**Background**

A space suit laboratory needs to know how hard a pressurised suit is to bend. People tire and differ from one another, so it wants a life-size hydraulic humanoid robot that wears the suit, moves it and measures it. The laboratory builds the robot for its own tests, and its engineers will run and repair it.

**Goals**

- Measure angle and torque in twelve motions: three each at shoulder, hip and ankle, plus elbow, wrist rotation and knee. Suits are alike on both sides.
- Raise the arm forward 120° and the thigh 60°. Bend the elbow 100° and the knee 90°.
- Give, at every angle and at a standstill, 40 N m at shoulder and hip, 30 N m at the knee, and 10 N m at elbow, wrist and ankle. This includes the limb's own weight.
- Make the measured motions together at 100°/s without load.
- Carry 2 kg at the wrist on four M4 screws on a 32 mm circle.
- Hold any pose set by hand, without power, in joints that are not being measured.
- Survive a control fault that runs a joint to the end of its travel at full speed.

**Constraints**

- The suit sets the joint centres: shoulders 420 mm apart, hips 170; shoulder to elbow 320, hip to knee 390, knee to ankle 415.
- At most 600 mm across the shoulders with the arms hanging, and 70 kg.
- The laboratory supplies oil at 4.5 MPa and 20 L/min, and 12 V from its control rack.
- All lines enter through the suit's neck. The test stand holds the robot at the lower back by four M12 bolts on a 100 mm square. The suit must still hold pressure.
- Indoor use; people pose and dress the robot by hand.
- One robot a year, from a prototype machine shop. It makes no moulds or dies for a single robot, and can print pieces up to 300 mm long.

# The design

## What the suit asks of the joints

The torque targets include the robot's own weight. With the arm level, the payload alone takes 2 kg × 9.81 × 0.51 m = 10 N m at the shoulder. Three cases size the parts: full torque at the worst angle, a run into the end of travel, and a valve that shuts while the leg swings.

## Design decisions

**1. Drive one side only.** At 100°/s the twelve motions of one side draw about 14 L/min: 6 for the rotary actuators and 8 for the cylinders. Both sides would draw 29, and the supply gives 20. As suits are symmetrical, the right arm and leg are driven. The left limbs, waist and neck have eighteen joints that are posed by hand.

**2. Vanes for turning, cylinders for bending.** Shoulder flexion needs a half turn with its overswing, which a cylinder on a lever can't give. The limbs' rotations also need an actuator on the limb's own axis. These five joints, shoulder abduction and ankle inversion get single-vane actuators. Hip flexion and abduction, knee, elbow and ankle flexion get cylinders, which lie along the limbs or, for hip flexion, beside the waist. The knee is then a hinge with a fork 61 mm wide; a vane would put a drum 88 mm across and 67 mm long there.

**3. Vane sizes.** The large vane has a 65 mm bore, a 25 mm shaft and a 27 mm long chamber. It gives 4.5 × 27 × (65² − 25²) / 8 = 54.7 N m, or 49 after 10% seal friction, so no gears are needed. The small one (41, 17 and 18 mm) gives 12.7 N m. Oil pushes the large shaft aside with 4.5 × 27 × 45 = 5.5 kN, which a ball bearing and a composite bush share.

**4. Cylinder sizes.** The large cylinders have a 25 mm bore and a 10 mm rod, and pull 1,670 N after friction. Their shortest lever arms are 30 mm at hip flexion, 33 mm at hip abduction and 20 mm at the fully bent knee. That gives 50, 55 and 33 N m. The small ones have a 20 mm bore and pull 954 N: 13 N m at the straight elbow and 25 N m at ankle flexion.

**5. Measure torque outside the bearings.** Pressure sensors would also read the friction of seals and bearings. Each vane shaft therefore has a gauged neck between output flange and bearing, and each cylinder a gauged rod eye, which still reads the friction of the joint's own hinge. The large neck is 19 mm across and sees 41 MPa of shear at 55 N m. The price is that it also carries the limb's bending. The knee's 77 N m gives 114 MPa in the thigh's neck, and by estimate about 320 MPa in its R1.5 corners.

**6. Ends of travel.** On six vane actuators, ears on the steel flange meet lugs on the cap; at the wrist a dowel runs in an arc slot. Two opposed ears load the shaft as a pure couple, but shoulder flexion's half turn leaves room for only one. In the large cylinders a nose enters a pocket and squeezes oil out through 0.02 mm of play. If a valve shuts on a swinging leg, relief valves in the large cylinders hold the pressure to 7 MPa, which limits the force to 7 × 491 mm² = 3.4 kN.

**7. A valve on every actuator.** Twelve valves grouped in the trunk would need 24 hoses to the actuators, 20 of them into the limbs. With each valve on its actuator, drilled passages reach the chambers, and the only hoses down the limb are pressure and return. Two trunk hoses pass from the neck through manifolds in chest, pelvis and thigh. DN5 hoses go on from valve to valve, and DN3 to the last valve of a run of several.

**8. Friction for the posed joints.** Index pins would allow only steps. Instead, a bolt and spring washer squeeze a phenolic washer between two faces, and a dowel in an arc slot ends the range. The waist is clamped at 45 kN: 0.3 × 45 kN × 17.4 mm = 235 N m, against an estimated load of 74. In limbs and neck, bolt and nut turn together on a needle bearing, so that posing doesn't loosen them.

**9. Trunk and neck.** The pelvis block, mount plate and waist are C45 steel, and the chest sides are 8 mm S355. The shoulder flexion actuator lies between chest and shoulder, which keeps the width down. A round plug on top of the neck takes oil, air, signals and a lifting eye. Four damper struts and a bellows surround the neck's two tilting joints.

**10. Body shape.** Smooth shells give the left limbs a human shape. The right limbs stay open for their hoses, with covers and bars over the parts that stick out.

**11. Signals.** Four boards of four channels each drive the valves and amplify the sensors. The rack closes the loops. Cutting the 12 V centres every valve.

## Making a single robot

- **Right limb frames, vane housings, barrels:** 7075-T6, milled from solid. Inside corners carry a cutter's radius; the knee block, the vane housings and the ankle's barrel are anodised.
- **Left links and neck parts:** 6061-T6, milled or turned; the left hip's hanger and block, the cross links, the twist discs and the neck's strut posts are stainless 303.
- **Shafts, rods, load links:** 42CrMo4; shafts and rods are turned and ground.
- **Vanes, pistons, glands:** phosphor bronze.
- **Bands and plates:** 5052-H32 sheet, laser-cut, and bent where needed with a 5 mm inside radius.
- **Shells:** sintered PA12 with 2.5 mm walls, split along the limb except at the shoulders. A whole lower leg would be 450 mm long, so it also parts under the calf; the longest piece is then 264 mm.
- **Vane seals and friction washers:** laser-cut from sheet, without moulds.
- **Bought:** servo valves, potentiometers, bearings, bushes, relief and check inserts, hoses, struts, bellows, clamp bolts.

## Order of assembly and service

1. Build each vane actuator and cylinder aside, with its valve, and leak-test it.
2. Screw mount plate and left leg to the pelvis block, then the right leg by its hip tower. Add the hip cylinder, manifold and boards.
3. Clamp on the waist and build the chest round its shelf.
4. Add the right arm, then the left.
5. Build the neck. The trunk hoses join the plug in the open, before the neck ring slides up over them.
6. Run hoses and looms, each longer than its joints' ranges ask. The hose guard goes on before the hose ends are crimped.
7. Flush, bleed, and zero the sensors with the limbs set plumb and square.
8. Screw on bands and plates.

An actuator comes off with its valve. The waist is slackened for posing, with the trunk hung from its eye.

## Check against the brief

- **Twelve measured motions:** met; each has an angle and a load sensor.
- **Travel:** met; arm 135° of 120 asked, thigh 70° of 60, elbow 120° of 100, knee 100° of 90.
- **Torque at the worst angle:** met by calculation; shoulder and hip 49 N m of 40 asked, knee 33 of 30, elbow 13 of 10, wrist and ankle 12.7 of 10. With the leg raised, much of the hip's torque goes into the leg's own weight, an estimated 12 kg.
- **100°/s together:** met in mid-range by calculation; missed near the ends at hip and knee, where the cushions slow the last 7 mm into a stop. Standing straight already puts hip abduction and the knee in their cushions. Will slower ends do for the laboratory? Cushions moved 7 mm out of the range would let the knee run 7 / 20 rad = 20° past straight, as its lever arm shrinks there from 25 mm to 14, with a mean of 20.
- **2 kg at the wrist:** met; of the elbow's 13 N m when straight, forearm and payload take an estimated 4.7.
- **Holding a pose:** not shown in a pressurised suit, which loads the left limbs like the right. Left shoulder and knee, clamped at 8 kN, hold 0.3 × 8 kN × 12.1 mm = 29 N m against the brief's 40 and 30. The rotations of left upper arm and thigh, clamped at 4 kN, hold 15 and 20 N m against 40. All these must be clamped harder. Then to be tested, first at the left hip and knee.
- **Run into the stops:** not shown. Cushion force may reach 10 kN with cold oil, which is 600 MPa in the rod's 4.6 mm thread necks (bar this thin yields at 900). At the straight knee it would also bend the thigh's gauged neck with 10 kN × 25 mm = 250 N m, three times its working load. That is about 320 × 250 / 77 = 1,040 MPa in the corners, where 42CrMo4 bar thick enough for the flange yields at 650. Only the skin of the corners would yield, as the neck itself sees 114 × 250 / 77 = 370 MPa. The thigh's torque sensor must then be zeroed afresh. This stays open: a thicker neck, or more play in the knee's cushions, must keep the corners below yield. The elbow and ankle cylinders have no cushions; their blow, and that on the vane actuators' ears and the wrist's dowel, must be worked out before release. After such a run in shoulder flexion, the ball bearing must be inspected.
- **Joint centres:** met to within 1 mm for the flexion axes; hip to knee is 391 mm. Hip abduction turns 16 mm below hip flexion, and ankle inversion 50 mm above ankle flexion. Does the suit allow that, or must the hip and ankle blocks change?
- **Width:** met, about 520 mm of 600, or 545 over the hoses at the right forearm.
- **Mass:** about 60 kg by estimate; to be weighed.
- **Supplies:** met at 100°/s, with 14 of 20 L/min. All joints at their own top speeds would need about 30 L/min.
- **Lines through the neck, stand bolts:** met; one plug, and four M12 on a 100 mm square.
- **Dressing by hand:** to be tried; the suit's neck ring must pass the struts, 213 mm across.
- **Suit holds pressure:** missed by the robot alone. The rig still needs a hood from the suit's neck ring to the plug, and a sealed blank round the stand's arm in the back hatch. The model has neither: both have to be worked out from the sizes of neck ring, hatch and arm, which the laboratory has yet to give.
- **Shop limits:** met; prints reach 264 of 300 mm, and moulded parts are bought.

design.py (build123d, millimetres) builds the pieces and their assembly, and ends with product, the parts list, where each made piece names the folder of its shop programs. Its other words: bodies: what moves as one, the first standing still; joins: how the copies of a body hold; joints: a tree, each at 0 in the pose drawn; stops: copies that meet at the end of a range; loops: pins that close a linkage; springs: their two ends; cables: drawn only; order: each copy with the way it comes from, and how far; show: about six seconds of the product at work; stands: false if it is held, hung or bolted down; mounted: what a wall, door or bench holds; yearly: how many are made in a year; spec: the ratings, loads, sizes and flows of such a product; drives: what moves each axis; tools: tool points with their payload. Part 1 of 6:

FILE: design.py
"""Hydraulic humanoid (space suit tester): twelve servo-hydraulic joints on the right; left limbs, waist and neck are posed and clamped."""

import math
from bisect import bisect
from collections import defaultdict
from copy import deepcopy
from functools import cache
from itertools import accumulate
from types import SimpleNamespace as Sizes

from build123d import *


X, Y, Z = Vector(1, 0, 0), Vector(0, 1, 0), Vector(0, 0, 1)  # the robot's left, its back, up
SIDE, FRONT, PLAN = Plane.YZ, Plane.XZ, Plane.XY  # sketches in (y, z), (x, z) and (x, y)

# ---------------------------------------------------------------- skeleton
PELVIS_AT = (0, -45, 875)
HIP_X, HIP_DROP, THIGH, SHIN, SOLE = 85, 16, 375, 415, 72
THIGH_FLANGE, THIGH_BREAK, SHIN_FLANGE, CROSS = 284, 213, 288, 50
WAIST_AT, WAIST_YOKE, WAIST_CROSS = (0, 55, 97), 70, 70
SHOULDER_X, SHOULDER_Y, SHOULDER_Z = 210, 10, 305
ARM_BREAK, UPPER_ARM, FOREARM, WRIST_FLANGE, WRIST_BREAK = 133, 320, 190, 118, 163
NECK_AT, NECK_LEAN, NECK_POST = (0, 48, 374), 10, 150
ELBOW_DROP, ANKLE_YOKE = UPPER_ARM - ARM_BREAK, SHIN - SHIN_FLANGE - CROSS

# joint: the link it stands on, the link it moves, its place on the first, axis, range, angle as posed
AXES = {
    "waist yaw": ("pelvis", "waist yoke", WAIST_AT, Z, (-35, 35), 0),
    "waist pitch": ("waist yoke", "waist cross", (0, 0, WAIST_YOKE), X, (-15, 30), 0),
    "waist roll": ("waist cross", "chest", (0, 0, WAIST_CROSS), Y, (-20, 20), 0),
    "neck yaw": ("chest", "neck collar", NECK_AT, Z, (-60, 60), -8),
    "neck pitch": ("neck collar", "neck cross", (0, 0, NECK_POST), X, (-20, 20), 0),  # as far as the struts' bare rods allow
    "neck roll": ("neck cross", "neck plug", (0, 0, CROSS), Y, (-20, 20), 0),
}
for side, s, pick in (("right", -1, 0), ("left", 1, 1)):
    twist, wrist = (THIGH_FLANGE, THIGH_BREAK)[pick], (WRIST_FLANGE, WRIST_BREAK)[pick]
    for joint, base, moves, at, axis, span, posed in (
        ("shoulder flexion", "chest", "shoulder", (s * SHOULDER_X, SHOULDER_Y, SHOULDER_Z), -X, (-45, 135), (0, 0)),
        ("shoulder abduction", "shoulder", "arm head", (0, 0, 0), Y * -s, (0, 90), (5, 2)),
        ("humerus rotation", "arm head", "upper arm", (0, 0, -ARM_BREAK), Z * s, (-60, 60), (0, 0)),
        ("elbow", "upper arm", "forearm", (0, 0, -ELBOW_DROP), -X, (0, 120), (3, 75)),
        ("wrist rotation", "forearm", "wrist", (0, 0, -wrist), Z * s, (-60, 60), (0, 0)),
        ("hip flexion", "pelvis", "hip", (s * HIP_X, 0, 0), -X, (-20, 70), (6, 9)),
        ("hip abduction", "hip", "thigh", (0, 0, -HIP_DROP), Y * -s, (-5, 45), (-0.5, 1)),
        ("thigh rotation", "thigh", "lower thigh", (0, 0, -twist), Z * s, (-22, 22), (0, 9)),
        ("knee", "lower thigh", "shin", (0, 0, twist - THIGH), X, (0, 100), (10, 24)),
        ("ankle rotation", "shin", "ankle", (0, 0, -SHIN_FLANGE), Z * s, (-22, 22), (9, 2)),
        ("ankle inversion", "ankle", "ankle cross", (0, 0, -ANKLE_YOKE), Y * s, (-20, 20), (0, 3)),
        ("ankle flexion", "ankle cross", "foot", (0, 0, -CROSS), -X, (-35, 30), (4, 11)),
    ):
        AXES[f"{side} {joint}"] = (base if base in ("chest", "pelvis") else f"{side} {base}", f"{side} {moves}", at, axis, span, posed[pick])

LINK = {"pelvis": Pos(PELVIS_AT)}  # each link's frame: origin on its joint, axes as the product's when all joints are at 0, but the neck's lean 10 degrees forward
for joint, (base, moves, at, axis, span, posed) in AXES.items():
    LINK[moves] = LINK[base] * Pos(at) * Rot(NECK_LEAN * (joint == "neck yaw"), 0, 0) * Location((0, 0, 0), axis, posed)

# ---------------------------------------------------------------- threads, seals and shared fittings
PITCH = {3: 0.5, 4: 0.7, 5: 0.8, 6: 1, 8: 1.25, 10: 1.5, 12: 1.75, 14: 1.5, 24: 1.5}
CLEAR = {3: 3.4, 4: 4.5, 5: 5.5, 6: 6.6, 8: 9}
CAP_HEAD = {3: (5.5, 2.5, 6.5), 4: (7, 3, 8), 5: (8.5, 4, 10), 6: (10, 5, 11), 8: (13, 6, 14)}  # ISO 4762: head, key, counterbore
BUTTON_HEAD = {3: (5.7, 1.65, 2)}  # ISO 7380: head, height, key
SUNK_HEAD = {3: (6.72, 2), 4: (8.96, 2.5), 5: (11.2, 3)}  # ISO 10642: head, key
LEAD_IN, INSIDE_R, SIDE_PLAY = 0.5, 5, 0.5
EDGE_BREAK, BAND_BREAK = 0.3, 0.25  # chamfers where a hand meets a piece that is not tumbled: milled edges, and the pelvis band's
CORD, GROOVE_W, GROOVE_DEPTH = 1.5, 2, 1.2  # O-rings, squeezed a fifth
RAMP = (0.5, 1.4)  # a seal's lead-in, wide and deep: 20 degrees, ISO 3601-2
PORT, PORT_D, VALVE_FOOT, VALVE_BASE, VALVE_H, PAD_W, PAD_DEPTH, PAD_AT = 6.1, 2.5, (31, 34), 13, 24, 32, 6.5, 18  # ISO 10372 size 01 port circle
LIMB_M, LIMB_PITCH, LIMB_STUD, LIMB_BORE, LIMB_COLLAR = 8, 1, 7, 5, 11.5  # M8 x 1 ports, sealed on their flat faces
TRUNK_M, TRUNK_STUD, TRUNK_SEAT = 14, 11, (15.8, 2.4, 15)  # ISO 6149-1 M14 x 1.5 port; its O-ring's seat: mouth, depth, angle
POT_D, POT_SKIRT, POT_BODY, POT_H, POT_SCREW, POT_SHAFT, POT_ROOM = 38, 6.5, 26, 13, 16.2, 3, 40
POT_PILOT, RECESS, BLADE_SLOT = 24, 2, (9, 3, 3)  # the recess that centres a potentiometer; the slot for its blade: long, wide, deep
PIN_D, JOURNAL, PIN_FLAT, PIN_HEAD, END_SHIM = 12, 11.98, 5.2, 18, 0.5
PIN_BUSH, BUSH_LENGTH, BUSH_FLANGE, BUSH_LIP = 14, 7, 20, 1  # flanged composite bush, 10 kN at rest and 4 kN swinging: a hip's takes 2.9 kN at most
BUSH_FACE = BUSH_LIP - RECESS  # from the face that the recess is in
CLIP_FACE = BUSH_FACE + END_SHIM
BEARING_PRESS, DOWEL_PRESS = 0.01, 0.02
EXPANDED = 0.02  # expander plugs and inserts go in free, and grow so much over their holes as they are set
CLIP_GROOVE, CLIP_W, PIN_END, CLIP_RING = 11.5, 1.1, 2.5, (3.3, 1.8, 1.7, 3.4, 3.3)  # DIN 471, 12 x 1
PILOT_D, PILOT_H = 16, 3
PRESSURE, RAM_SPEED, EFFICIENCY = 4.5, 120, 0.9  # MPa, mm/s, what the seals' friction leaves
DN5 = Sizes(name="Hose", d=7.5, bore=5, ferrule=9.5, end=22)  # feeds several valves, or a large cylinder's
DN3 = Sizes(name="Thin hose", d=5, bore=3, ferrule=7, end=16)  # feeds only the last valve of a run
ELBOW_RISE, ELBOW_NECK, ADAPTER, TRUNK_END, TRUNK_D = 15.5, 10, (6, 16), 42, 11
LOOM_D, CLIP_BAND, CLIP_LEGS, CLIP_ARM = 5, (10, 1.2), 2.6, 8  # P-clips: band wide and thick, both legs' height, from loom to screw
GUARD_AT, GUARD_WAY, GUARD_LENGTH, GUARD_HOSES = (-140, -96, -8), (1, -1, 1), 64, (-6, 6)  # the cage on the hip's hoses
# the fittings on the two sides of each valve's pad: a hose with its elbows' turn, a hose with straight ends, or plugs where a run ends
HOSE_ENDS = {
    "right shoulder flexion": ((DN5, 0), (DN3,)), "right shoulder abduction": ((), (DN3,)),
    "right humerus rotation": ((DN5, -35), (DN5, -35)), "right elbow": ((DN3, -35), (DN5, -35)), "right wrist rotation": ((), (DN3,)),
    "right hip flexion": ((), (DN5, 35)), "right hip abduction": ((), (DN5, 180)),
    "right thigh rotation": ((DN5, -35), (DN5, 35)), "right knee": ((DN5, -35), (DN5, -35)), "right ankle rotation": ((DN5, 20), (DN5, 35)),
    "right ankle inversion": ((DN5, 15), (DN3, 140)), "right ankle flexion": ((), (DN3,)),
}


def grid(u, v):
    return [(u, v), (-u, v), (-u, -v), (u, -v)]


def polar(r, angle):
    return r * math.cos(math.radians(angle)), r * math.sin(math.radians(angle))


def O(u, v, r):
    """In an outline: a circle that the outline runs round. The other entries are corners, (u, v) or (u, v, radius)."""
    return u, v, r, "round"


VALVE_SCREWS = grid(23.8 / 2, 26.2 / 2)  # ISO 10372 size 01: four M4

# ---------------------------------------------------------------- vane actuators; z runs from the output flange to the rear face
# The oil pushes a single vane's shaft aside: 2.6 kN on the large one's ball bearing (4.75 static) and 2.8 on its bush, 1.1 (2.55 static) and 1.2 on the small one's.
# Torque is read on a turned flexure behind the flange, which also carries the limb's bending: at full torque 0.5 mV/V on the large one, 0.59 at the wrist and 0.36 at the ankle.
LARGE_VANE = Sizes(name="Large", rotor="Large", body=88, bore=65, seat=70, shaft=25, gland=18, chamber=27, vane=8, key=11, flange=70, flange_t=6, flexure=19, flexure_r=1.5, groove_r=0, bearing=("16005", 47, 8, 33.3), pad=51,
                   cap_m=4, cap_screw=20, cap_r=39.5, m=5, mount=grid(12, 36), drive=grid(7, 28), speed=240)
SMALL_VANE = Sizes(name="Small", rotor="Small", body=60, bore=41, seat=45, shaft=17, gland=PIN_BUSH, chamber=18, vane=6, key=8, flange=46, flange_t=5, flexure=11.5, flexure_r=1.2, groove_r=0, bearing=("6903", 30, 7, 21.2), pad=39, stop=19, dowel=4,
                   cap_m=3, cap_screw=16, cap_r=26, m=4, mount=grid(20, 14) + grid(14, 20), drive=grid(7, 17), speed=300)
ANKLE_VANE = Sizes(**dict(vars(SMALL_VANE), rotor="Ankle", flexure=13.5, flexure_r=1.5, groove_r=0.5))  # a small one with a stouter shaft, which the foot's cylinder bends
VANE_NECK, SPIGOT, REAR_WALL, DAM, VANE_PLAY, VANE_END_GAP, VANE_TIP_GAP = 5, 5, 13, 7, 0.05, 0.1, 0.3
FLEXURE, RACE_COLLAR, POTTING = 6, (1.25, 1), 3  # the collar under the bearing: high, long
SEAL_T, SEAL_GROOVE, SEAL_DEPTH, SEAL_SQUEEZE = 2, 3, 2, 0.5  # the vane's seal is one closed frame round tip, ends, root and key; it is squeezed a fifth and fills 83% of its groove
DAM_CORD, DAM_GROOVE, DAM_END_GROOVE, DAM_DEPTH, DAM_BUTT = 3, 4, 3.8, 2.5, 0.3  # the dam's cord is squeezed a sixth, against shaft and cap, and butts on both ends of its groove
HUB_SEAL, HUB_UNDER, HUB_SUNK, HUB_REBATE = (1.5, 2), 3, 1.2, 1.6  # rings in the hub's two corners part the chambers; the vane's seal and the dam's cord bear on them
SLIPPER_T, SLIPPER_PLAY = 0.8, 0.02  # at the roof it is a square rubber ring; at the floor a PTFE ring that fits the cap's bore, on an O-ring that fills 74% of the room under it
SHAFT_RING, GLAND_RING, GLAND_LENGTH = 3.1, 2.5, 4.7  # the O-rings under the chamber's floor and over its roof
CAP_GAP, KEY_FLOAT, VANE_DOWEL, CAP_ANGLES = 0.1, 0.4, 14, (30, 90, 155, 210, 270, 330)  # the cap goes on one way only
KEY_PLAY = 0.08  # a vane is so much thinner than its key seat is wide
# Except at the wrist, an actuator's stops are ears on its steel flange that meet lugs of its cap, a little beyond the range; they take a run into them at full speed.
EARS, FLEXION_EAR = ((0, 180), 7), ((50,), 12)  # their angles, and half their width in degrees; the half turn of shoulder flexion leaves room for only one
OVERRUN = {"right shoulder flexion": 2, "right shoulder abduction": 2, "right humerus rotation": 2, "right thigh rotation": 7, "right ankle rotation": 9, "right ankle inversion": 11}  # in the leg, the lugs begin behind the cap's screws
EAR_R, LUG_PLAY, LUG_SHORT = 2.5, 0.5, 0.5
VANE_RELIEF, VANE_RELIEF_AT = (5.5, 7.5), (-23, 5.5)  # two opposed relief inserts in the large vane hold a stop on trapped oil to 85 N m: across and long; from the axis and from the middle
SCOOP_R, SCOOP, SCOOP_AT = 6, (0.9, 2.5), 270  # the vane's seal enters by a ramp outside its travel, and the housing is then turned home
for v in (LARGE_VANE, SMALL_VANE, ANKLE_VANE):
    v.blade = v.vane - KEY_PLAY
    v.cap, v.race = v.flange_t + VANE_NECK, v.flange_t + FLEXURE + RACE_COLLAR[1]
    v.mouth = v.race + v.bearing[2] + 1
    v.floor = v.mouth + SPIGOT
    v.roof = v.floor + v.chamber
    v.middle, v.rear = v.floor + v.chamber / 2, v.roof + REAR_WALL
    v.cap_screws = [polar(v.cap_r, angle) for angle in CAP_ANGLES]

# ---------------------------------------------------------------- cylinders; z runs from the tail pin to the rod, the valve lies on +y
LARGE_RAM = Sizes(name="Large", bore=25, stroke=66, size=44, pad=28, seat=37, gallery=(14.8, 4.8), m=4, screws=grid(17, 17), nose=7.5, boss=5, rod_seal=7)
SMALL_RAM = Sizes(name="Small", bore=20, stroke=54, size=32, pad=24, seat=29, gallery=(11.1, 3), m=3, screws=grid(12.5, 12.5), nose=0, boss=0, rod_seal=2)
ROD_D, ROD_THREAD, PISTON, CAP_T, BARREL_AT, SEAT_DEPTH, KNUCKLE_R = 10, 9, 10, 6, 16, 7, 8
UNDERCUT_R = 0.6
# The swinging leg brings up to 14 J to a large cylinder. When the valve shuts, two relief valves take it at 7 MPa and 3.4 kN: the rod side blows to the tail side, the tail side to the return.
# At the ends of the stroke a nose of the piston, or the stop tube, shuts oil in a pocket of the cap, and drives it out through its own play: 5 to 8 kN with warm oil.
RELIEF_Y, RELIEF_AT, RELIEF_LENGTH, RELIEF_BORE, DRAIN_D, DRAIN_PLUG = 17.5, 20.5, 19.5, 7, 3.3, 4
CUSHION_D, CUSHION_DEPTH, CUSHION_PLAY, CUSHION_LEAD = 23, 8, 0.02, 0.3
# On the way out, oil passes the nose through two check inserts in the cap's spigot, and fills the pocket by an undercut at its floor.
CHECK_D, CHECK_LENGTH, CHECK_R, CHECK_UNDERCUT = 2.5, 5.7, 14.5, 1
RODS = {"Hip": 180, "Thigh": 105, "Large": 85, "Small": 69}
STOP_TUBES = {"right hip abduction": 32, "right knee": 11, "right ankle flexion": 20}  # on the rod: they end the stroke where the joint's range ends
EYE_LENGTH, EYE_W, EYE_R, GAUGE_AT, GAUGE_D, GAUGE_LENGTH = 30, 10, 7.5, 11, 5, 14
TAIL_PIN, LEVER_PIN, LEVER_W, LEVER_R, LEVER_SLOT, CHEEK, CHEEK_R, BUSH = 8, 6, 22, 8, 10.5, 8, 21, 10
for c in (LARGE_RAM, SMALL_RAM):
    c.end = BARREL_AT + c.stroke + PISTON + 2 * SPIGOT + 2
    c.middle, c.gap = (BARREL_AT + c.end) / 2, c.size / 2 + SIDE_PLAY
    c.fork = c.gap + CHEEK
# tail pin on the fork and lever pin on the tongue, each from the joint's axis
HIP_TAIL, HIP_LEVER = (45, 275), polar(45, 25)
THIGH_TAIL, THIGH_LEVER = (42, -188), (36, -18)
KNEE_TAIL, KNEE_LEVER = (-20, -174), polar(35, 225)
ANKLE_TAIL, ANKLE_LEVER = (-144, -45), (-17, 27)
ELBOW_TAIL, ELBOW_LEVER = (-22, 155.5), polar(32, 248)  # 954 N of pull give 13 N m straight, 30 half bent and 18 fully bent: 4.7 for forearm and 2 kg, the rest for the suit

# ---------------------------------------------------------------- right limbs
PLATE, HEAD_T = 10, 12
TOWER_SIDE = [O(0, 0, CHEEK_R), (CHEEK_R, 14, 8), (58, 46, 12), (58, 190, 10), (53, 198, 10), (53, 236, 10), (58, 244, 10), (58, 288, 10), (8, 288, 10), (8, 195, 20), (-CHEEK_R, 150, 20)]
TOWER_NOTCH = [(-CHEEK_R, 40, 12), (-11, 21, 7)]  # room for the thigh's front cheek when the leg is both raised and spread
TOWER_WEBS, TOWER_SCREWS, TOWER_MANIFOLD = ((50, 140, -5), (238, 290, 18)), [(8, 60), (44, 60), (8, 86), (44, 86)], (22, 108)
HOSE_CLAMP_Z, HOSE_CLAMP_H, HOSE_CLAMP_T, HOSE_PINCH = 202, 18, 15, 0.3
THIGH_BASE, THIGH_BASE_T = THIGH_FLANGE - LARGE_VANE.rear, 14
THIGH_FRONT = [O(0, 0, CHEEK_R), (-CHEEK_R, -66, 20), (-44, -110, 20), (-44, -THIGH_BASE), (44, -THIGH_BASE), (55, -200, 6), (55, -104, 12), (CHEEK_R, -66, 20)]
THIGH_WINDOWS, THIGH_MANIFOLD = [(10.5, -141, 44, -112), (-36, -190, -15, -118)], (36, -157)
RAIL_W, RAIL_Y, RAIL_TOP, RAIL_HOLES = 19, -58, -16, range(34, 220, 22)
DRUM_RAIL, DRUM_RAIL_HOLES = [(RAIL_W / 2, -182, 2), (RAIL_W / 2, -215, 2), (15, -215, 2), (15, -284, 3)], (-228, -250, -272)
DRUM_BAR, DRUM_BAR_SCREWS = (-28, -270, 8, -204), [(-20, -210), (0, -210)]  # shields the drum on the thigh's outer side
SHIN_BASE, SHIN_BASE_T = SHIN_FLANGE - SMALL_VANE.rear, 16
SHIN_FRONT_Y, STRAP_Z, STRAP_W, STRAP_T, SHIN_RAIL, SHIN_RAIL_SCREWS = -38, -50, 10, 5, (-196, -300), [(-5, -224), (5, -224)]
STRAP_SCREWS = [(s * (LARGE_RAM.gap + CHEEK / 2), STRAP_Z) for s in (-1, 1)]
SHIN_SIDE = [O(0, 0, CHEEK_R), (-16, -30, 8), (SHIN_FRONT_Y, -42, 4), (SHIN_FRONT_Y, -SHIN_BASE), (30, -SHIN_BASE), (30, -205, 10), (22, -180, 30), (22, -40, 30)]
SHIN_WINDOWS, SHIN_BRIDGE = [(-22, -134, 12, -94), (-22, -207, 12, -187)], (-84, -56, 12)
SHIN_COVER, COVER_T, COVER_LIFT = [(14, -38, 2), (14, -44, 2), (31, -44, 4), (31, -136, 8), (12, -148, 5), (12, -230, 3)], 2, 12
COVER_SCREWS = [(x, z) for x, _ in STRAP_SCREWS for z in (-95, -130)]
KNEE_COVER, KNEE_COVER_H, KNEE_COVER_SCREWS = (-22, -68, 22, 42), 17, [(-13, -50), (13, -50)]  # over the knee's potentiometer
ANKLE_FLANGE_Y, ANKLE_W, ANKLE_RAIL = 10, 52, (-32, -24, -46)
TOE_TOP, TOE_SCREWS, TONGUE_W = -60, [(-12, -165), (12, -165)], 20
TOE_TONGUE = [(-170, -SOLE), (-170, TOE_TOP), (-192, TOE_TOP), (-195, TOE_TOP - 4, 6.5), (-202.5, TOE_TOP - 6), (-202.5, -SOLE)]
FOOT_SIDE = [O(0, 0, CHEEK_R), (-152, -31, 12), (-174, -46, 5), (-174, TOE_TOP), (-85, TOE_TOP, 30), (-40, -30, 40)]
FOOT_WINDOW, FOOT_SLOT = (-107, -47, -72, -21), -157
FOOT_SCREWS = [(x, -SMALL_RAM.size / 2, SMALL_RAM.end - 10) for x in (-8, 8)]  # brass, on top of the foot's cylinder
TOE_PLAN = [(-27, -140, 10), (27, -140, 10), (25, -205, 22), (-25, -205, 22)]
CHEST_X, CHEST_T = 48, 8
SHOULDER_WEB, SHOULDER_FRONT = SHOULDER_X - CHEST_X - CHEST_T - LARGE_VANE.rear, -24
SHOULDER_BOSSES = [(47, -12, 21, 12), (76, -27, 7, 5)]  # x, z, radius, hole
SHOULDER_SCREWS = [(24.5, -2, 0), (39, -2, 4)]  # brass: x, z, height over the bracket's face
YOKE_BACK, YOKE_BASE = SHOULDER_FRONT + LARGE_VANE.rear, ARM_BREAK - LARGE_VANE.rear
GUARD_R, GUARD_LIP, GUARD_FRONT, GUARD_ARC, GUARD_SCREWS = 51, 24, -46, (130, 88), [polar(29, 150), polar(29, 195)]
GUARD_HOLES = [polar(34, 160), polar(34, 195)]
ARM_SIDE = [O(0, -ELBOW_DROP, CHEEK_R), (24, -150, 30), (24, -45, 20), (35, -20, 8), (35, 0), (-35, 0), (-35, -46, 10), (-24, -70, 20), (-22, -150, 30)]
ARM_WINDOWS, ARM_BRIDGE = [(-16, -104, 14, -68), (-6, -58, 16, -26)], (-156, -132, 12)
FOREARM_BASE, FOREARM_BASE_T = WRIST_FLANGE - SMALL_VANE.rear, 16
WRIST_HUB, WRIST_STEM, WRIST_DISC, WRIST_DISC_T, WRIST_CIRCLE, WRIST_BOSS, WRIST_CAP_HOLE = (48, 22), 17, 72, 8, 32, (24, 4), 3
WRIST_RELIEF = 0.3  # the stem seats on its end alone: the shoulders of its flats stand clear of the disc

# ---------------------------------------------------------------- posed joints
# Each nut (ISO 7040, class 10) is set so that its joint holds three times what disturbs it, at a friction of 0.3 on the washer:
#   waist 45 kN, 235 N m against 74    hip 15 kN, 76 N m against 21    knee, shoulder and neck 8 kN, 29 N m against 7    the rest 4 kN
# A hand at the limb's end moves a limb: bolt and nut then turn as one on a needle thrust bearing, which passes a tenth of the torque that would undo them.
# The waist's nuts are slackened to pose it, with the trunk hung from its eye.
WAIST_CLAMP = Sizes(name="Waist", r=27, t=14, bolt=16, shank=30, m=12, thread=19, head=(24, 11, 8), race=0, spring=(29, 13, 3), nut=(18, 10.4, 14.9), stop=18, dowel=6, window=(22, 34), grams=100)
LARGE_CLAMP = Sizes(name="Large", r=27, t=14, bolt=12, shank=35, m=10, thread=16, head=(18, 8, 6), race=26, spring=(23, 10.5, 2.5), nut=(16, 8, 11.9), stop=18, dowel=6, window=(22, 28), grams=53)
SMALL_CLAMP = Sizes(name="Small", r=20, t=9, bolt=10, shank=25, m=8, thread=13, head=(16, 7, 5), race=24, spring=(18, 8.4, 2), nut=(13, 6.4, 9.5), stop=12, dowel=5, window=(15, 23), grams=30)
WAIST_SHIM, THIN_RACE, NEEDLES, THICK_RACE = 22, 1, 2, 2.75
THRUST_H = THIN_RACE + NEEDLES + THICK_RACE
FRICTION_T, LINING_RIM, SHIM_T, STOP_DEPTH, DOWEL_IN, DOWEL_LENGTH, LINK_T, SWING_GAP, KEY_WAY = 2, 3, 1, 4.5, 8, 14, 20, 1.5, 9
LAP = FRICTION_T / 2
THIGH_DISC = Sizes(clamp=LARGE_CLAMP, d=90, m=6, screws=36, joint="left thigh rotation", toward=Y)
ARM_DISC = Sizes(clamp=SMALL_CLAMP, d=58, m=5, screws=22, joint="left humerus rotation", toward=Y)
ANKLE_DISC = Sizes(clamp=SMALL_CLAMP, d=58, m=5, screws=22, joint="left ankle rotation", toward=X)
HIP_PAD_X, HIP_PAD_Y, SHOULDER_PAD, DRUM_D, STUB_D, STUB_BORE, KNEE_LAP, ELBOW_LAP = -60, 17, -69, 92, 62, 20, 31, 37
STUB_HOLES, STUB_HOLE_D = [polar(14, angle) for angle in (125, 305)], 5  # for a pin spanner
LEFT_THIGH_WINDOWS = [(-46, -102, 46, -48), (-46, -170, 46, -116)]
FOOT_LINK = [(44, -42, 10), (44, -67, 2), (0, -67, 2), (-14, -56, 6), (-80, -56, 8), (-108, -67, 4), (-152, -67, 2), (-152, -50, 5)]

# ---------------------------------------------------------------- pelvis and chest
PELVIS_X, PELVIS_Y, PELVIS_Z = HIP_X - LARGE_RAM.fork, (-45, 134), (50, WAIST_AT[2] - LAP)
MOUNT, MOUNT_Z, MOUNT_BOLTS, MOUNT_SCREWS = (170, 130, 16), 85, grid(50, 50), [(x, 73 + z) for x, z in grid(30, 13)]  # four M12 on a 100 square
HANGER_SCREWS, BRACKET_X, BRACKET_W, BRACKET_SCREWS, BRACKET_TAB = [(12, -15), (12, 15)], 43, 23, (-36, -18), 28
SHEET, BEND_R, BAND_Z, BAND_SCREWS, REAR_BAND_SCREWS, REAR_BAND_Y = 4, 5, (50, 142), (77, 99, 121), [(75, 74), (75, 118)], 147
PELVIS_BAND = [(62, -130), (98, -121), (127, -97), (145, -55), (152, 5), (152, 58)]  # outer face, from the middle round to the left
REAR_BAND = [(152, 62), (152, 115), (122, REAR_BAND_Y), (65, REAR_BAND_Y)]
CHEST_BAND, CHEST_BAND_Z, CHEST_BAND_SCREWS = [(74, -87), (112, -60)], (158, 253), (178, 232)
BACK_BAND, BACK_BAND_Z, BACK_BAND_SCREWS = [(119, -50), (130, -22), (130, 90), (90, 130)], (122, 236), (150, 220)
CHEST_FRONT, CHEST_BACK = CHEST_BAND[0][1] + SHEET, BACK_BAND[-1][1] - SHEET
SPINE_TOP, SPINE_W, SPINE_Y, SPINE_SCREWS = (85, 97), 64, (-30, 70), (-18, 20, 58)
CHEST_SIDE = [(-30, 85, 3), (70, 85, 8), (CHEST_BACK, 135, 8), (CHEST_BACK, 245, 8), (100, 275, 20), (102, 382, 4), (-8, 363, 6), (-36, 335, 15), (-36, 255, 8), (CHEST_FRONT, 245, 5), (CHEST_FRONT, 165, 5), (-30, 150, 10)]
CHEST_WINDOWS = [(-68, 176, -4, 222), (34, 124, 104, 232), (62, 262, 88, 345)]
SEAT_Y, SEAT_SCREWS, SEAT_NOTCH = (-100, 55), (-40, 40), (29, 22)
STERNUM_Y, STERNUM_W, STERNUM_DROP, STERNUM_SCREWS = -93, 46, 122, 18
BOX, BOX_WALL, BOARD, BOARD_LIFT, BOX_SCREWS = (44, 96, 22), 2, (38, 90, 1.6), 3, grid(15, 29)
SOCKETS, SOCKET_Y, SOCKET_H = {"Trunk": (1, 18), "Limb": (-1, 22)}, (35, 47), 5  # end of the board and pins of each JST PHD socket
SADDLE, TIE_Y, TIE_Z, TIE_BUNDLE, TIE_STRAP, TIE_HEAD = (38, 4, 4, 5.5), 54.5, 5.6, 8.2, (2.5, 1), (5, 4.7, 3.6)  # saddle: its bar and its tongue, each wide and long
CHEST_SHELF, CHEST_SHELF_Z, CHEST_SHELF_SCREWS, CHEST_BOX, CHEST_MANIFOLD = 8, (104, 229), (120, 172), (24, 179), 212
PELVIS_SHELF, PELVIS_BOX, PELVIS_SHELF_SCREWS = 86, (111, 164), [(70, 64), (70, 84)]
MANIFOLD, GALLERY, MANIFOLD_SCREW, MANIFOLD_SUNK, MANIFOLD_TAP = (52, 50, 28), 15, 10, 4.5, 7  # a spanner passes between the trunk's nuts
HOOD, HOOD_X, HOOD_SCREWS = [(-14, 363), (-40, 337), (-40, 296)], (-121, -CHEST_X), (303, 321)  # the plate in front of the right shoulder's drum
# P-clips of the legs' looms: link; the screw's place, its axis and the way from loom to screw; number of looms, and the way they run
CLIPS = {
    "belly clip": ("pelvis", ((BRACKET_X, -72, PELVIS_Z[1] + PLATE), Z, -Y), 2, -X),
    "tower clip": ("pelvis", ((-HIP_X - LARGE_RAM.fork - 2 * HOSE_CLAMP_T, TOWER_MANIFOLD[0], HOSE_CLAMP_Z), -X, Z), 2, Y),
    "hip clip": ("pelvis", ((CHEEK / 2 - HIP_X - LARGE_RAM.fork, TOWER_SIDE[2][0], 73), Y, -X), 1, -Z),
    "thigh clip": ("right thigh", ((46, LARGE_RAM.fork, -165), Y, -X), 1, -Z),
    "shin clip": ("right shin", ((LARGE_RAM.fork, 4, -70), X, -Y), 1, -Z),
}

# ---------------------------------------------------------------- neck; heights from the yaw face
COLLAR_D, COLLAR_BORE, COLLAR_Z, FLANGE_D, CUFF_D, CUFF = 109, 96, (54, 84), 128, 120, 12
BELLOWS_TOP, BELLOWS_D, FOLDS, RUBBER, CUFF_STRETCH = 280, (136, 160), 7, 2.5, 1
CUFF_STRAP, CUFF_HEAD, CUFF_BITE = (4.8, 1.3), (8, 8, 6), 0.2  # the tie round each cuff, and how deep it sinks into the rubber
RING_BORE, RING_TOP, RING_SCREWS = 108, 405, [polar(59, 45 + 90 * k) for k in range(4)]
PLUG_D, PLUG_T, PLUG_PORTS, PLUG_AIR, PLUG_SOCKET = 146, 30, [(-30, -28), (30, -28)], (0, -42), (0, 42)  # the receptacle stands clear of the turning eye bolt
PLUG_CORD, PLUG_SUNK, BONDED_T = 3, {5: 11, 6: 13}, 1  # the test rig's hood reaches from the suit's neck ring to the plug's O-ring, and bonded seals shut the screw holes
COLLAR_SCREW_Z = 42
POST_SCREWS, TOP_POST_SCREWS = 36, 22
STRUT_R, STRUT_Z, STRUT_ANGLES, STRUT_D, STRUT_ROD, STRUT_BARE, SOCKET, BALL, BALL_RISE = 100, (68, 392), (270, 0, 90, 180), 13, 8, 50, 42, 8, 9
STRUT_NOSE = (11, 18)  # the step at the tube's lower end: across, long
PLUG_AT = NECK_POST + CROSS

# ---------------------------------------------------------------- shells of the left limbs
WALL, SEAM, SEAM_PITCH, SEAM_PAD, SEAM_FLOOR, RAIL_END = 2.5, 0.4, 12, 24, 2, 6
# rows: distance down the link, front, back, half width, fullness; rails: y of the link's edge, distances of the screw pairs, tilt
THIGH_SHELL = Sizes(rows=[(23, -68, 68, 71, 2.9), (150, -69, 69, 72, 2.9), (171, -69, 69, 72, 2.9), (191, -62, 62, 63, 2.6), (212, -62, 62, 63, 2.6)], ends=dict(step=10),
                    rails=[(-63, (35, 57, 79, 101, 123, 145, 167), 0), (-57, (192,), 0), (63, (57, 167), 0)])
KNEE_SHELL = Sizes(rows=[(1, -62, 62, 63, 2.6), (45, -64, 62, 63, 2.8), (80, -66, 60, 63, 3), (98, -65, 56, 57, 3), (124, -62, 50, 42, 3)], ends={},
                   rails=[(-57, (12, 34), 0), (-43, (68,), 0), (-35, (102,), 0), (56, (12, 56), 0)])
KNEE_SCOOP = [(48, -70), (63, -52), (128, -35)]  # distance down, floor
KNEE_DIMPLE = ((87, -73, -120), 60)  # the hollow in each flank: middle and radius of its sphere
SHIN_SHELL = Sizes(rows=[(-54, -54, 54, 56, 2.8), (12, -54, 54, 56, 2.8), (60, -56, 50, 52, 3.2), (150, -62, 46, 50, 3.6), (194, -64, 45, 49, 3.6), (210, -50, 45, 48, 2.8), (240, -48, 45, 47, 2.6), (396, -41, 40, 41, 2.3)],
                   ends=dict(start=(54, "z")), rails=[(-51, (62, 85), 0), (-54, (108, 131), 0), (-57, (158, 181), 0), (-43, (218, 241), 0), (-40, (268, 304), 0), (-37, (334, 364), 0), (40, (108, 181), 0), (40, (218, 241), 0)])
CALF_HOLE = (-SEAM_PITCH / 2, -73)  # in the inner half, between the first two pairs of screws
CALF_END = 210  # the lower leg's shells part at the step under the calf to fit the printer
SLEEVE_SHELL = Sizes(rows=[(6, -54, 54, 45, 2.3), (70, -52, 52, 46, 2.3), (132, -47, 47, 47, 2.3)], ends={}, rails=[(43, (84, 108), 0)])
SLEEVE_GABLE = [(-60, -72), (0, -8, 6), (60, -72), (60, 0), (-60, 0)]
ARM_SHELL = Sizes(rows=[(1, -47, 47, 47, 2.3), (30, -48, 45, 45, 2.5), (62, -48, 41, 42, 2.8), (78, -39, 40, 40, 2.6), (165, -38, 38, 38, 2.4)], ends={},
                  rails=[(-42, (14, 30), 0), (-34, (88, 108, 128), 0), (34, (88, 128), 0)])
FOREARM_SHELL = Sizes(rows=[(-36, -36, 36, 36, 2), (14, -36, 36, 36, 2), (80, -40, 38, 38, 2.3), (115, -38, 37, 37, 2.3), (162, -33, 33, 33, 2)], ends=dict(start=(36, "dome")), rails=[(32, (60, 86, 112), 0)])
# the shoe's rows run from heel to toe: distance ahead of the ankle, sole, top, half width, fullness
SHOE_SHELL = Sizes(rows=[(-59, -SOLE, 34, 42, 4), (-5, -SOLE, 28, 44, 3.6), (52, -SOLE, 1, 43, 3), (84, -SOLE, -13, 45, 2.9), (110, -SOLE, -24, 47, 2.8), (196, -SOLE, -28, 48, 2.6)],
                   ends=dict(start=(40, "y"), end=(62, "y"), along=-Y), rails=[(-16, (68, 84, 100), -66), (-67, (22,), 90), (-67, (-132,), 90)])
SHOE_ARCH = [(-8, -80), (-14, -63, 4), (-60, -63, 60), (-125, -80)]
SHOE_MOUTH, SHOE_MOUTH_Z = (-37, -54, 37, 10, 30), (-6, 0)  # an upright rim where the instep meets the collar
DOME_R, DOME_REACH, DOME_RAIL, DOME_FLAT, DOME_SCREW_X, DOME_SCREWS, SHELL_SLOT = 50, 68, 44, 15, -63.5, (-12, -4, 4, 12), 11.5
DOME_WINDOW, DOME_WINDOW_TILT = [(-44, -14, 3), (-6, -18, 6), (18, 1.5, 3), (12, 18, 4), (-38, 17, 6)], 35  # it looks forward and up, square to the wall


# ================================================================ sketches and features
def outline(points):
    """A face in the XY plane whose edge runs through corners, each with its radius, and round circles O(...)."""
    spots = [Vector(p[0], p[1]) for p in points]
    hand = 1 if sum(a.cross(b).Z for a, b in zip(spots, spots[1:] + spots[:1])) >= 0 else -1
    radii, lines = [p[2] if len(p) == 4 else 0 for p in points], []
    for k, a in enumerate(spots):
        j = (k + 1) % len(spots)
        run = spots[j] - a
        out = run.normalized().rotate(Axis.Z, -hand * math.degrees(math.acos((radii[k] - radii[j]) / run.length)))
        lines.append([a + out * radii[k], spots[j] + out * radii[j]])
    ways, arcs = [(b - a).normalized() for a, b in lines], []
    for k, p in enumerate(points):
        turn = math.atan2(ways[k - 1].cross(ways[k]).Z, ways[k - 1].dot(ways[k]))
        if len(p) == 3 and abs(turn) > 1e-3:
            back = p[2] * math.tan(abs(turn) / 2)
            lines[k - 1][1], lines[k][0] = spots[k] - ways[k - 1] * back, spots[k] + ways[k] * back
        if (lines[k][0] - lines[k - 1][1]).length > 1e-6:
            arcs.append(Edge.make_tangent_arc(lines[k - 1][1], ways[k - 1], lines[k][0]))
    return Face(Wire(arcs + [Edge.make_line(a, b) for a, b in lines if (b - a).length > 1e-6]))


def rect(u0, v0, u1, v1, r=0):
    return [(u, v, r)[: 3 if r else 2] for u, v in ((u0, v0), (u1, v0), (u1, v1), (u0, v1))]


def both(half):
    """An outline that is symmetric about u = 0, from its one half."""
    return [*half, *((-p[0], *p[1:]) for p in half[::-1] if p[0])]


def slab(plane, points, a, b, mode=Mode.ADD):
    """Extrudes an outline from a to b along the axis square to its plane."""
    axis = Vector(*map(abs, plane.z_dir))
    return extrude(Pos(axis * min(a, b)) * (plane * outline(points)), abs(b - a), dir=axis, mode=mode)


def cut(plane, points, a=-500, b=500):
    slab(plane, points, a, b, Mode.SUBTRACT)


def trim(plane, points):
    slab(plane, points, -500, 500, Mode.INTERSECT)


def lathe(p, points):
    """Revolves an outline in (radius, z) about Z."""
    revolve(FRONT * outline(points), Axis.Z)
    p.turned = points


def groove(r, z, depth=GROOVE_DEPTH, width=GROOVE_W, corner=0):
    """Outline points of a groove centred on z, in the order of rising z; corner: the radius at its floor."""
    floor = [(r - depth, z + s * width / 2, corner)[: 3 if corner else 2] for s in (-1, 1)]
    return [(r, z - width / 2), *floor, (r, z + width / 2)]


def on(at, z=Z, x=None):
    """A place: its origin, its z axis and, where it matters, its x axis."""
    z = Vector(z)
    return Location(Plane(Vector(at), x_dir=x or (Y if abs(z.X) > 0.9 else X - z * z.X), z_dir=z))


def drill(p, spots, way, d, depth, kind="drill", thread=0, mouth=0, pitch=0):
    """Holes from spots along way. The piece keeps a table of them, and its shape before the first, for the shop."""
    if not hasattr(p, "holes"):
        p.holes, p.blank = [], deepcopy(p.part)
    r, bevel = d / 2, (mouth - d) / 2
    wall = [(r + bevel, 0), (r, bevel), (r, depth)] if mouth else [(r, 0), (r, depth)]
    if 0 < thread < depth:
        wall = [(r, 0), (r, thread), (r - pitch / 2, thread), (r - pitch / 2, depth)]
    tool = Solid.revolve(FRONT * outline([(0, 0), *wall, (0, depth)]), 360, Axis.Z)
    add([on(at, way) * Rot(0, 0, 25) * tool for at in spots], mode=Mode.SUBTRACT)
    p.holes += [Sizes(at=Vector(at), way=Vector(way), d=d, depth=depth, kind=kind, thread=thread, mouth=mouth, pitch=pitch) for at in spots]


def ream(p, spots, way, d, depth):
    """H7 holes with a lead-in."""
    drill(p, spots, way, d, depth, "fit", mouth=d + 2 * LEAD_IN)


def tap(p, spots, way, m, depth, through=False, pitch=0):
    pitch = pitch or PITCH[m]
    drill(p, spots, way, m, depth + (0 if through else 2.5 * pitch), "tap", depth, pitch=pitch)


def cone(p, spots, way, wall):
    """A seal's seat or lead-in at the mouth of a hole; wall: its (radius, depth), from the mouth inward."""
    tool = Solid.revolve(FRONT * outline([(0, 0), *wall, (0, wall[-1][1])]), 360, Axis.Z)
    add([on(at, way) * Rot(0, 0, 25) * tool for at in spots], mode=Mode.SUBTRACT)
    p.holes += [Sizes(at=Vector(at), way=Vector(way), d=2 * wall[-1][0], depth=wall[-1][1], kind="cone", wall=tuple(wall)) for at in spots]


def limb_ports(p, spots, way):
    tap(p, spots, way, LIMB_M, LIMB_STUD + 2 * LIMB_PITCH, pitch=LIMB_PITCH)


def trunk_ports(p, spots, way):
    """ISO 6149-1 ports at the ends of drilled galleries."""
    mouth, deep, angle = TRUNK_SEAT
    foot, core = mouth / 2 - deep * math.tan(math.radians(angle)), (TRUNK_M - PITCH[TRUNK_M]) / 2
    tap(p, spots, way, TRUNK_M, TRUNK_STUD + 2.5, through=True)
    cone(p, spots, way, [(mouth / 2, 0), (foot, deep), (core, deep + foot - core)])


def clip_hole(p, name, depth, origin=(0, 0, 0), through=False):
    """The thread for a P-clip's screw, in a piece that stands at origin on its link."""
    at = Plane(on(*CLIPS[name][1]))
    tap(p, [at.origin - Vector(origin)], -at.z_dir, 4, depth, through)


def clear(p, spots, way, m, depth, sunk=0):
    """Clearance holes for screws, counterbored if sunk."""
    if sunk:
        drill(p, spots, way, CAP_HEAD[m][2], sunk, "flat")
    drill(p, [Vector(at) + way * sunk for at in spots], way, CLEAR[m], depth - sunk)


def sink(p, spots, way, m, depth):
    """Clearance holes for countersunk screws."""
    drill(p, spots, way, CLEAR[m], depth, "sink", mouth=SUNK_HEAD[m][0])


def done(p, male=()):
    """The finished piece, with its hole table and turned outline; male: outside threads (diameter, from, to) on its axis."""
    part = p.part
    part.holes, part.turned, part.male = getattr(p, "holes", []), getattr(p, "turned", None), male
    part.blank = lambda: getattr(p, "blank", part)
    return part


def ring(bore, outside, z0, z1):
    with BuildPart() as p:
        lathe(p, rect(bore / 2, z0, outside / 2, z1))
    return done(p)


def hexagon(flats, z0, z1, mode=Mode.ADD):
    slab(PLAN, [polar(flats / math.sqrt(3), 60 * k) for k in range(6)], z0, z1, mode)


# ================================================================ lofted skins
def section(x, y0, y1, half, n, side):
    """The outline across X at x: y0 to y1 deep, half wide each way. n: 2 an ellipse, 3 full. With side, only what lies beyond z = side."""
    y, deep, mid, edges = (y0 + y1) / 2, (y1 - y0) / 2, side or 0, []
    for high in (half - mid, -half)[: 1 if side else 2]:
        turns = [k * math.pi / 400 for k in range(401)]
        fine = [Vector(x, y + deep * math.copysign(abs(math.cos(t)) ** (2 / n), math.cos(t)), mid + high * (math.sin(t) ** (2 / n) if 0 < k < 400 else 0)) for k, t in enumerate(turns)]
        run = [0, *accumulate((b - a).length for a, b in zip(fine, fine[1:]))]
        spots = [(bisect(run, s := run[-1] * k / 12) - 1, s) for k in range(1, 12)]
        points = [fine[0], *(fine[i] + (fine[i + 1] - fine[i]) * ((s - run[i]) / (run[i + 1] - run[i])) for i, s in spots), fine[-1]]
        edges.append(Edge.make_spline(points, [Z * math.copysign(run[-1] / 12, way * high) for way in (1, -1)], parameters=list(range(13)), scale=False))
    return Wire([*edges, Edge.make_line((x, y0, mid), (x, y1, mid))] if side else edges)


def closed_end(row, depth, how):
    """Rows that close an end over depth: a "dome", or a barrel about "y" or "z"."""
    x, y0, y1, half, n = row
    rows = []
    for f in (0.12, 0.2, 0.3, 0.4, 0.5, 0.6, 0.7, 0.8, 0.87, 0.93, 0.97, 0.99, 1):
        fy, fz = {"dome": (f, f), "y": (1 - (1 - f) ** 2 * 0.3, f), "z": (f, 1 - (1 - f) ** 2 * 0.45)}[how]
        y = (y0 + y1) / 2
        rows.append((x + depth * (1 - math.sqrt(1 - f * f)), y + (y0 - y) * fy, y + (y1 - y) * fy, half * fz, n))
    return rows


def even(rows, step):
    """Rows at even steps, on curves that pass through the given ones and never overshoot them."""
    steps = [math.hypot(b[0] - a[0], max(abs(v - u) for u, v in zip(a[1:4], b[1:4]))) for a, b in zip(rows, rows[1:])]
    rates = [[(v - u) / h for u, v in zip(a, b)] for a, b, h in zip(rows, rows[1:], steps)]
    slopes = [rates[0], *([2 * p * q / (p + q) if p * q > 0 else 0 for p, q in zip(a, b)] for a, b in zip(rates, rates[1:])), rates[-1]]
    out, count = [], round(sum(steps) / step)
    for i in range(count):
        s, k = i * sum(steps) / (count - 1), 0
        while k < len(steps) - 1 and s > steps[k]:
            s, k = s - steps[k], k + 1
        t, h = s / steps[k], steps[k]
        out.append([(1 + 2 * t) * (1 - t) ** 2 * a + t * (1 - t) ** 2 * h * p + t * t * (3 - 2 * t) * b + t * t * (t - 1) * h * q for a, b, p, q in zip(rows[k], rows[k + 1], slopes[k], slopes[k + 1])])
    return out


def skin(rows, wall=0, start=None, end=None, half=True, along=-Z, step=9):
    """A smooth solid through rows; with wall, the room inside it, which runs past open ends. half: only one side of the seam."""
    if wall:
        near = [(rows[max(k - 1, 0)], rows[min(k + 1, len(rows) - 1)]) for k in range(len(rows))]
        rows = [(r[0], *(r[i] + way * wall * math.hypot(1, (b[i] - a[i]) / (b[0] - a[0])) for i, way in ((1, 1), (2, -1), (3, -1))), r[4]) for r, (a, b) in zip(rows, near)]
    for way, how in ((1, start), (-1, end)):
        first, *rest = rows[::way]
        first = (first[0] + way * (wall if how else -bool(wall)), *first[1:])
        rows = ((closed_end(first, way * (how[0] - wall), how[1]) if how else [first]) + rest)[::way]
    plane = Plane((0, 0, 0), x_dir=along, z_dir=X if along == -Z else -X)
    return Solid.make_loft([plane * section(*row, half and (-1 if wall else SEAM / 2)) for row in even(rows, step)])


# ================================================================ bought parts
def cap_screw(m, length):
    head, key, _ = CAP_HEAD[m]
    with BuildPart() as p:
        lathe(p, [(0, -length), (m / 2, -length), (m / 2, 0), (head / 2, 0), (head / 2, 0.9 * m), (head / 2 - 0.1 * m, m), (0, m)])
        hexagon(key, 0.45 * m, m, Mode.SUBTRACT)
    return p.part


def button_screw(m, length):
    head, high, key = BUTTON_HEAD[m]
    with BuildPart() as p:
        lathe(p, [(0, -length), (m / 2, -length), (m / 2, 0), (head / 2, 0), (head / 2, 0.25 * high), (0.65 * key, high), (0, high)])
        hexagon(key, 0.4 * high, high, Mode.SUBTRACT)
    return p.part


def sunk_screw(m, length):
    head, key = SUNK_HEAD[m]
    with BuildPart() as p:
        lathe(p, [(0, -length), (m / 2, -length), (m / 2, (m - head) / 2), (head / 2, 0), (0, 0)])
        hexagon(key, -0.37 * m, 0, Mode.SUBTRACT)
    return p.part


def make_set_screw():
    with BuildPart() as p:
        lathe(p, [(0, -8), (1.9, -8), (2.5, -7.4), (2.5, 0), (0, 0)])
        hexagon(2.5, -2.3, 0, Mode.SUBTRACT)
    return p.part


def o_ring(bore, cord=CORD):
    with BuildPart() as p:
        Torus((bore + cord) / 2, cord / 2)
    return p.part


def e_clip(bore, outside):
    with BuildPart() as p:
        lathe(p, rect(bore / 2, 0, outside / 2, 0.7))
        cut(PLAN, rect(0, -0.4 * bore, outside, 0.4 * bore))
    return p.part


def make_circlip():
    """Its free bore is 11, so it grips the groove's floor, and is drawn a little into it."""
    inner, (lug, band, hole, wide, gap) = CLIP_GROOVE / 2 - 0.1, CLIP_RING
    across = (gap + wide) / 2
    with BuildPart() as p:
        with BuildSketch() as flat:
            with Locations((0, 0.2 * band)):
                Circle(inner + 0.8 * band)  # the ring thins toward its lugs
            with Locations((-across, -0.6 * inner), (across, -0.6 * inner)):
                Rectangle(wide, inner + lug, align=(Align.CENTER, Align.MAX))
            Circle(inner + lug, mode=Mode.INTERSECT)
            Circle(inner, mode=Mode.SUBTRACT)
            Rectangle(gap, inner + 2 * lug, align=(Align.CENTER, Align.MAX), mode=Mode.SUBTRACT)
            fillet(flat.vertices(), 0.15 * band)
            with Locations([(x, -math.sqrt((inner + lug - hole) ** 2 - across**2)) for x in (-across, across)]):
                Circle(hole / 2, mode=Mode.SUBTRACT)  # for the pliers
        extrude(amount=1)
    return p.part

def wrapped_bush(bore):
    outside = bore + 2
    with BuildPart() as p:
        Cylinder(outside / 2, BUSH, align=(Align.CENTER, Align.CENTER, Align.MIN))
        chamfer(p.edges().filter_by(GeomType.CIRCLE), 0.6, 0.6 * math.tan(math.radians(20)), reference=p.faces().filter_by(GeomType.CYLINDER)[0])
        Cylinder(bore / 2, 3 * BUSH, mode=Mode.SUBTRACT)
        chamfer(p.edges().filter_by(GeomType.CIRCLE).group_by(SortBy.RADIUS)[0], 0.2)
        with Locations((0, -outside / 2, 0)):
            Box(0.1 + 0.008 * outside, outside, 3 * BUSH, mode=Mode.SUBTRACT)  # the joint
    return p.part


def make_flanged_bush():
    r, low = PIN_BUSH / 2, BUSH_LIP - BUSH_LENGTH
    with BuildPart() as p:
        lathe(p, [(PIN_D / 2, low), (r - 0.2, low), (r, low + 0.6), (r, 0), (BUSH_FLANGE / 2, 0), (BUSH_FLANGE / 2, BUSH_LIP), (PIN_D / 2, BUSH_LIP, 1)])
    return p.part


def make_potentiometer():
    room, pilot = BUSH_FLANGE / 2 + 0.5, POT_PILOT / 2 - 0.02
    with BuildPart() as p:
        lathe(p, [(room, 0.3 - RECESS), (pilot, 0.3 - RECESS), (pilot, 0), (POT_D / 2, 0), (POT_D / 2, POT_SKIRT), (POT_BODY / 2, POT_SKIRT), (POT_BODY / 2, POT_H, 1), (0, POT_H), (0, 11), (10, 11), (10, 7), (1.55, 7), (1.55, 5), (room, 5)])
        drill(p, [(x, 0, 0) for x in (-POT_SCREW, POT_SCREW)], Z, 3.2, POT_SKIRT)
    return p.part


def make_potentiometer_wiper():
    """Its split blade springs against the sides of the slot in the shaft's end."""
    (long, wide, deep), end = BLADE_SLOT, CLIP_FACE + PIN_END
    with BuildPart() as p:
        lathe(p, [(0, 4), (POT_SHAFT / 2 - 0.02, 4), (POT_SHAFT / 2 - 0.02, 7.1), (9, 7.1), (9, 10.9), (0, 10.9)])
        slab(PLAN, [O(s * ((long - wide) / 2 - 0.2), 0, wide / 2) for s in (-1, 1)], end - deep + 0.3, 4.5)
        chamfer(p.edges().group_by(Axis.Z)[0], 0.3)
        cut(PLAN, rect(-long, -0.7, long, 0.7), -deep, 3.5)
    return p.part


def make_servo_valve():
    w, h = (side / 2 for side in VALVE_FOOT)
    with BuildPart() as p:
        slab(PLAN, rect(-w, -h, w, h, 2), 0, VALVE_BASE)
        lathe(p, [(0, VALVE_BASE), (11, VALVE_BASE), (11, VALVE_H, 2), (0, VALVE_H)])  # torque motor cover
        drill(p, [(x, y, 0) for x, y in VALVE_SCREWS], Z, CLEAR[4], VALVE_BASE)
        drill(p, [(*polar(PORT, 90 * k), 0) for k in range(4)], Z, PORT_D, 4)
    return p.part


def trunk_fitting(flats, nut, nose=0, length=0):
    """An ISO 6149 stud with its O-ring and a hexagon: a plug or, with a nose, an adapter or coupling."""
    r, (mouth, deep, _) = TRUNK_M / 2, TRUNK_SEAT
    with BuildPart() as p:
        hexagon(flats, 0, nut)
        lathe(p, [(0, -TRUNK_STUD), (r, -TRUNK_STUD), (r, -deep), (mouth / 2 - 0.05, 0), (0, 0)])
        if nose:
            lathe(p, rect(0, nut, nose / 2, length))
            drill(p, [(0, 0, -TRUNK_STUD)], Z, r, TRUNK_STUD + length)
    return p.part


def make_trunk_hose_end():
    """A union nut and its ferrule; the origin is the port's face, under the adapter."""
    hexagon_top, nose = ADAPTER
    with BuildPart() as p:
        hexagon(17, hexagon_top + 2, nose + 6)
        lathe(p, rect(0, nose + 6, TRUNK_D / 2 + 1.5, TRUNK_END))
        drill(p, [(0, 0, 0)], Z, TRUNK_M, nose)
        drill(p, [(0, 0, 0)], Z, 6, TRUNK_END)
    return p.part


def limb_stud(p, high):
    """A limb port's stud, and the collar with its captive seal."""
    lathe(p, [(0, -LIMB_STUD), (LIMB_M / 2, -LIMB_STUD), (LIMB_M / 2, 0), (LIMB_COLLAR / 2, 0), (LIMB_COLLAR / 2, high, 0.5), (0, high)])


def make_port_plug():
    with BuildPart() as p:
        limb_stud(p, 3)
        hexagon(4, -1, 3, Mode.SUBTRACT)
    return p.part


def make_thin_hose_end():
    with BuildPart() as p:
        limb_stud(p, 2)
        hexagon(8, 2, 6)
        lathe(p, rect(0, 6, DN3.ferrule / 2, DN3.end))
        drill(p, [(0, 0, -LIMB_STUD)], Z, DN3.bore, LIMB_STUD + DN3.end)
    return p.part


def hose_elbow(hose):
    """A banjo on its hollow screw, which a hexagon key turns from above."""
    top = ELBOW_RISE + 6
    with BuildPart() as p:
        limb_stud(p, top)
        with Locations(on((0, 0, ELBOW_RISE), X)):
            Cylinder(hose.bore / 2 + 1, ELBOW_NECK, align=(Align.CENTER, Align.CENTER, Align.MIN))
        with Locations(on((ELBOW_NECK, 0, ELBOW_RISE), X)):
            Cylinder(hose.ferrule / 2, hose.end - ELBOW_NECK, align=(Align.CENTER, Align.CENTER, Align.MIN))
        hexagon(5, top - 2.5, top, Mode.SUBTRACT)
        drill(p, [(0, 0, -LIMB_STUD)], Z, LIMB_BORE + 0.2, LIMB_STUD + ELBOW_RISE + 2.7)
        drill(p, [(hose.end, 0, ELBOW_RISE)], -X, hose.bore, hose.end)
    return p.part


def p_clip(d):
    """The screw stands on the origin; the loom runs along y."""
    (wide, t), arm = CLIP_BAND, d / 2 + CLIP_ARM
    r, bend, upper = (d + t) / 2, 1 + t / 2, CLIP_LEGS - t / 2
    fall = math.degrees(math.asin((d / 2 + t - upper - bend) / (r + bend)))
    knee = polar(r + bend, fall)[0] - arm
    with BuildPart() as p:
        with BuildLine(FRONT) as path:
            Line((wide / 2, t / 2), (-arm, t / 2))
            CenterArc((-arm, d / 2 + t), r, -90, -270 - fall)
            CenterArc((knee, upper + bend), bend, 180 - fall, 90 + fall)
            Line((knee, upper), (wide / 2, upper))
        with BuildSketch(Plane((wide / 2, 0, t / 2), x_dir=Y, z_dir=-X)):
            Rectangle(wide, t)
        sweep(path=path.line)
        Cylinder(2.2, 4 * CLIP_LEGS, mode=Mode.SUBTRACT)
        fillet(p.edges().filter_by(Axis.Z).group_by(Axis.X)[-1], 0.4 * wide)
    return p.part


def clamp_bolt(c):
    head, high, key = c.head
    length = c.shank
    with BuildPart() as p:
        lathe(p, [(0, -high), (head / 2 - 0.6, -high), (head / 2, 0.6 - high), (head / 2, 0), (c.bolt / 2 - 0.02, 0), (c.bolt / 2 - 0.02, length), (c.m / 2, length), (c.m / 2, length + c.thread), (0, length + c.thread)])
        hexagon(key, -high, -0.4 * high, Mode.SUBTRACT)
    return p.part


def lock_nut(c):
    flats, high, top = c.nut
    with BuildPart() as p:
        hexagon(flats, 0, high)
        lathe(p, [(0, high), (0.47 * flats, high), (0.4 * flats, top), (0, top)])
        drill(p, [(0, 0, 0)], Z, c.m, top)
    return p.part


def make_ball_stud():
    with BuildPart() as p:
        hexagon(8, 0, 2.5)
        lathe(p, [(0, -8), (3, -8), (3, 0), (2, 0), (2, BALL_RISE), (0, BALL_RISE)])
        with Locations((0, 0, BALL_RISE)):
            Sphere(BALL / 2)
    return p.part
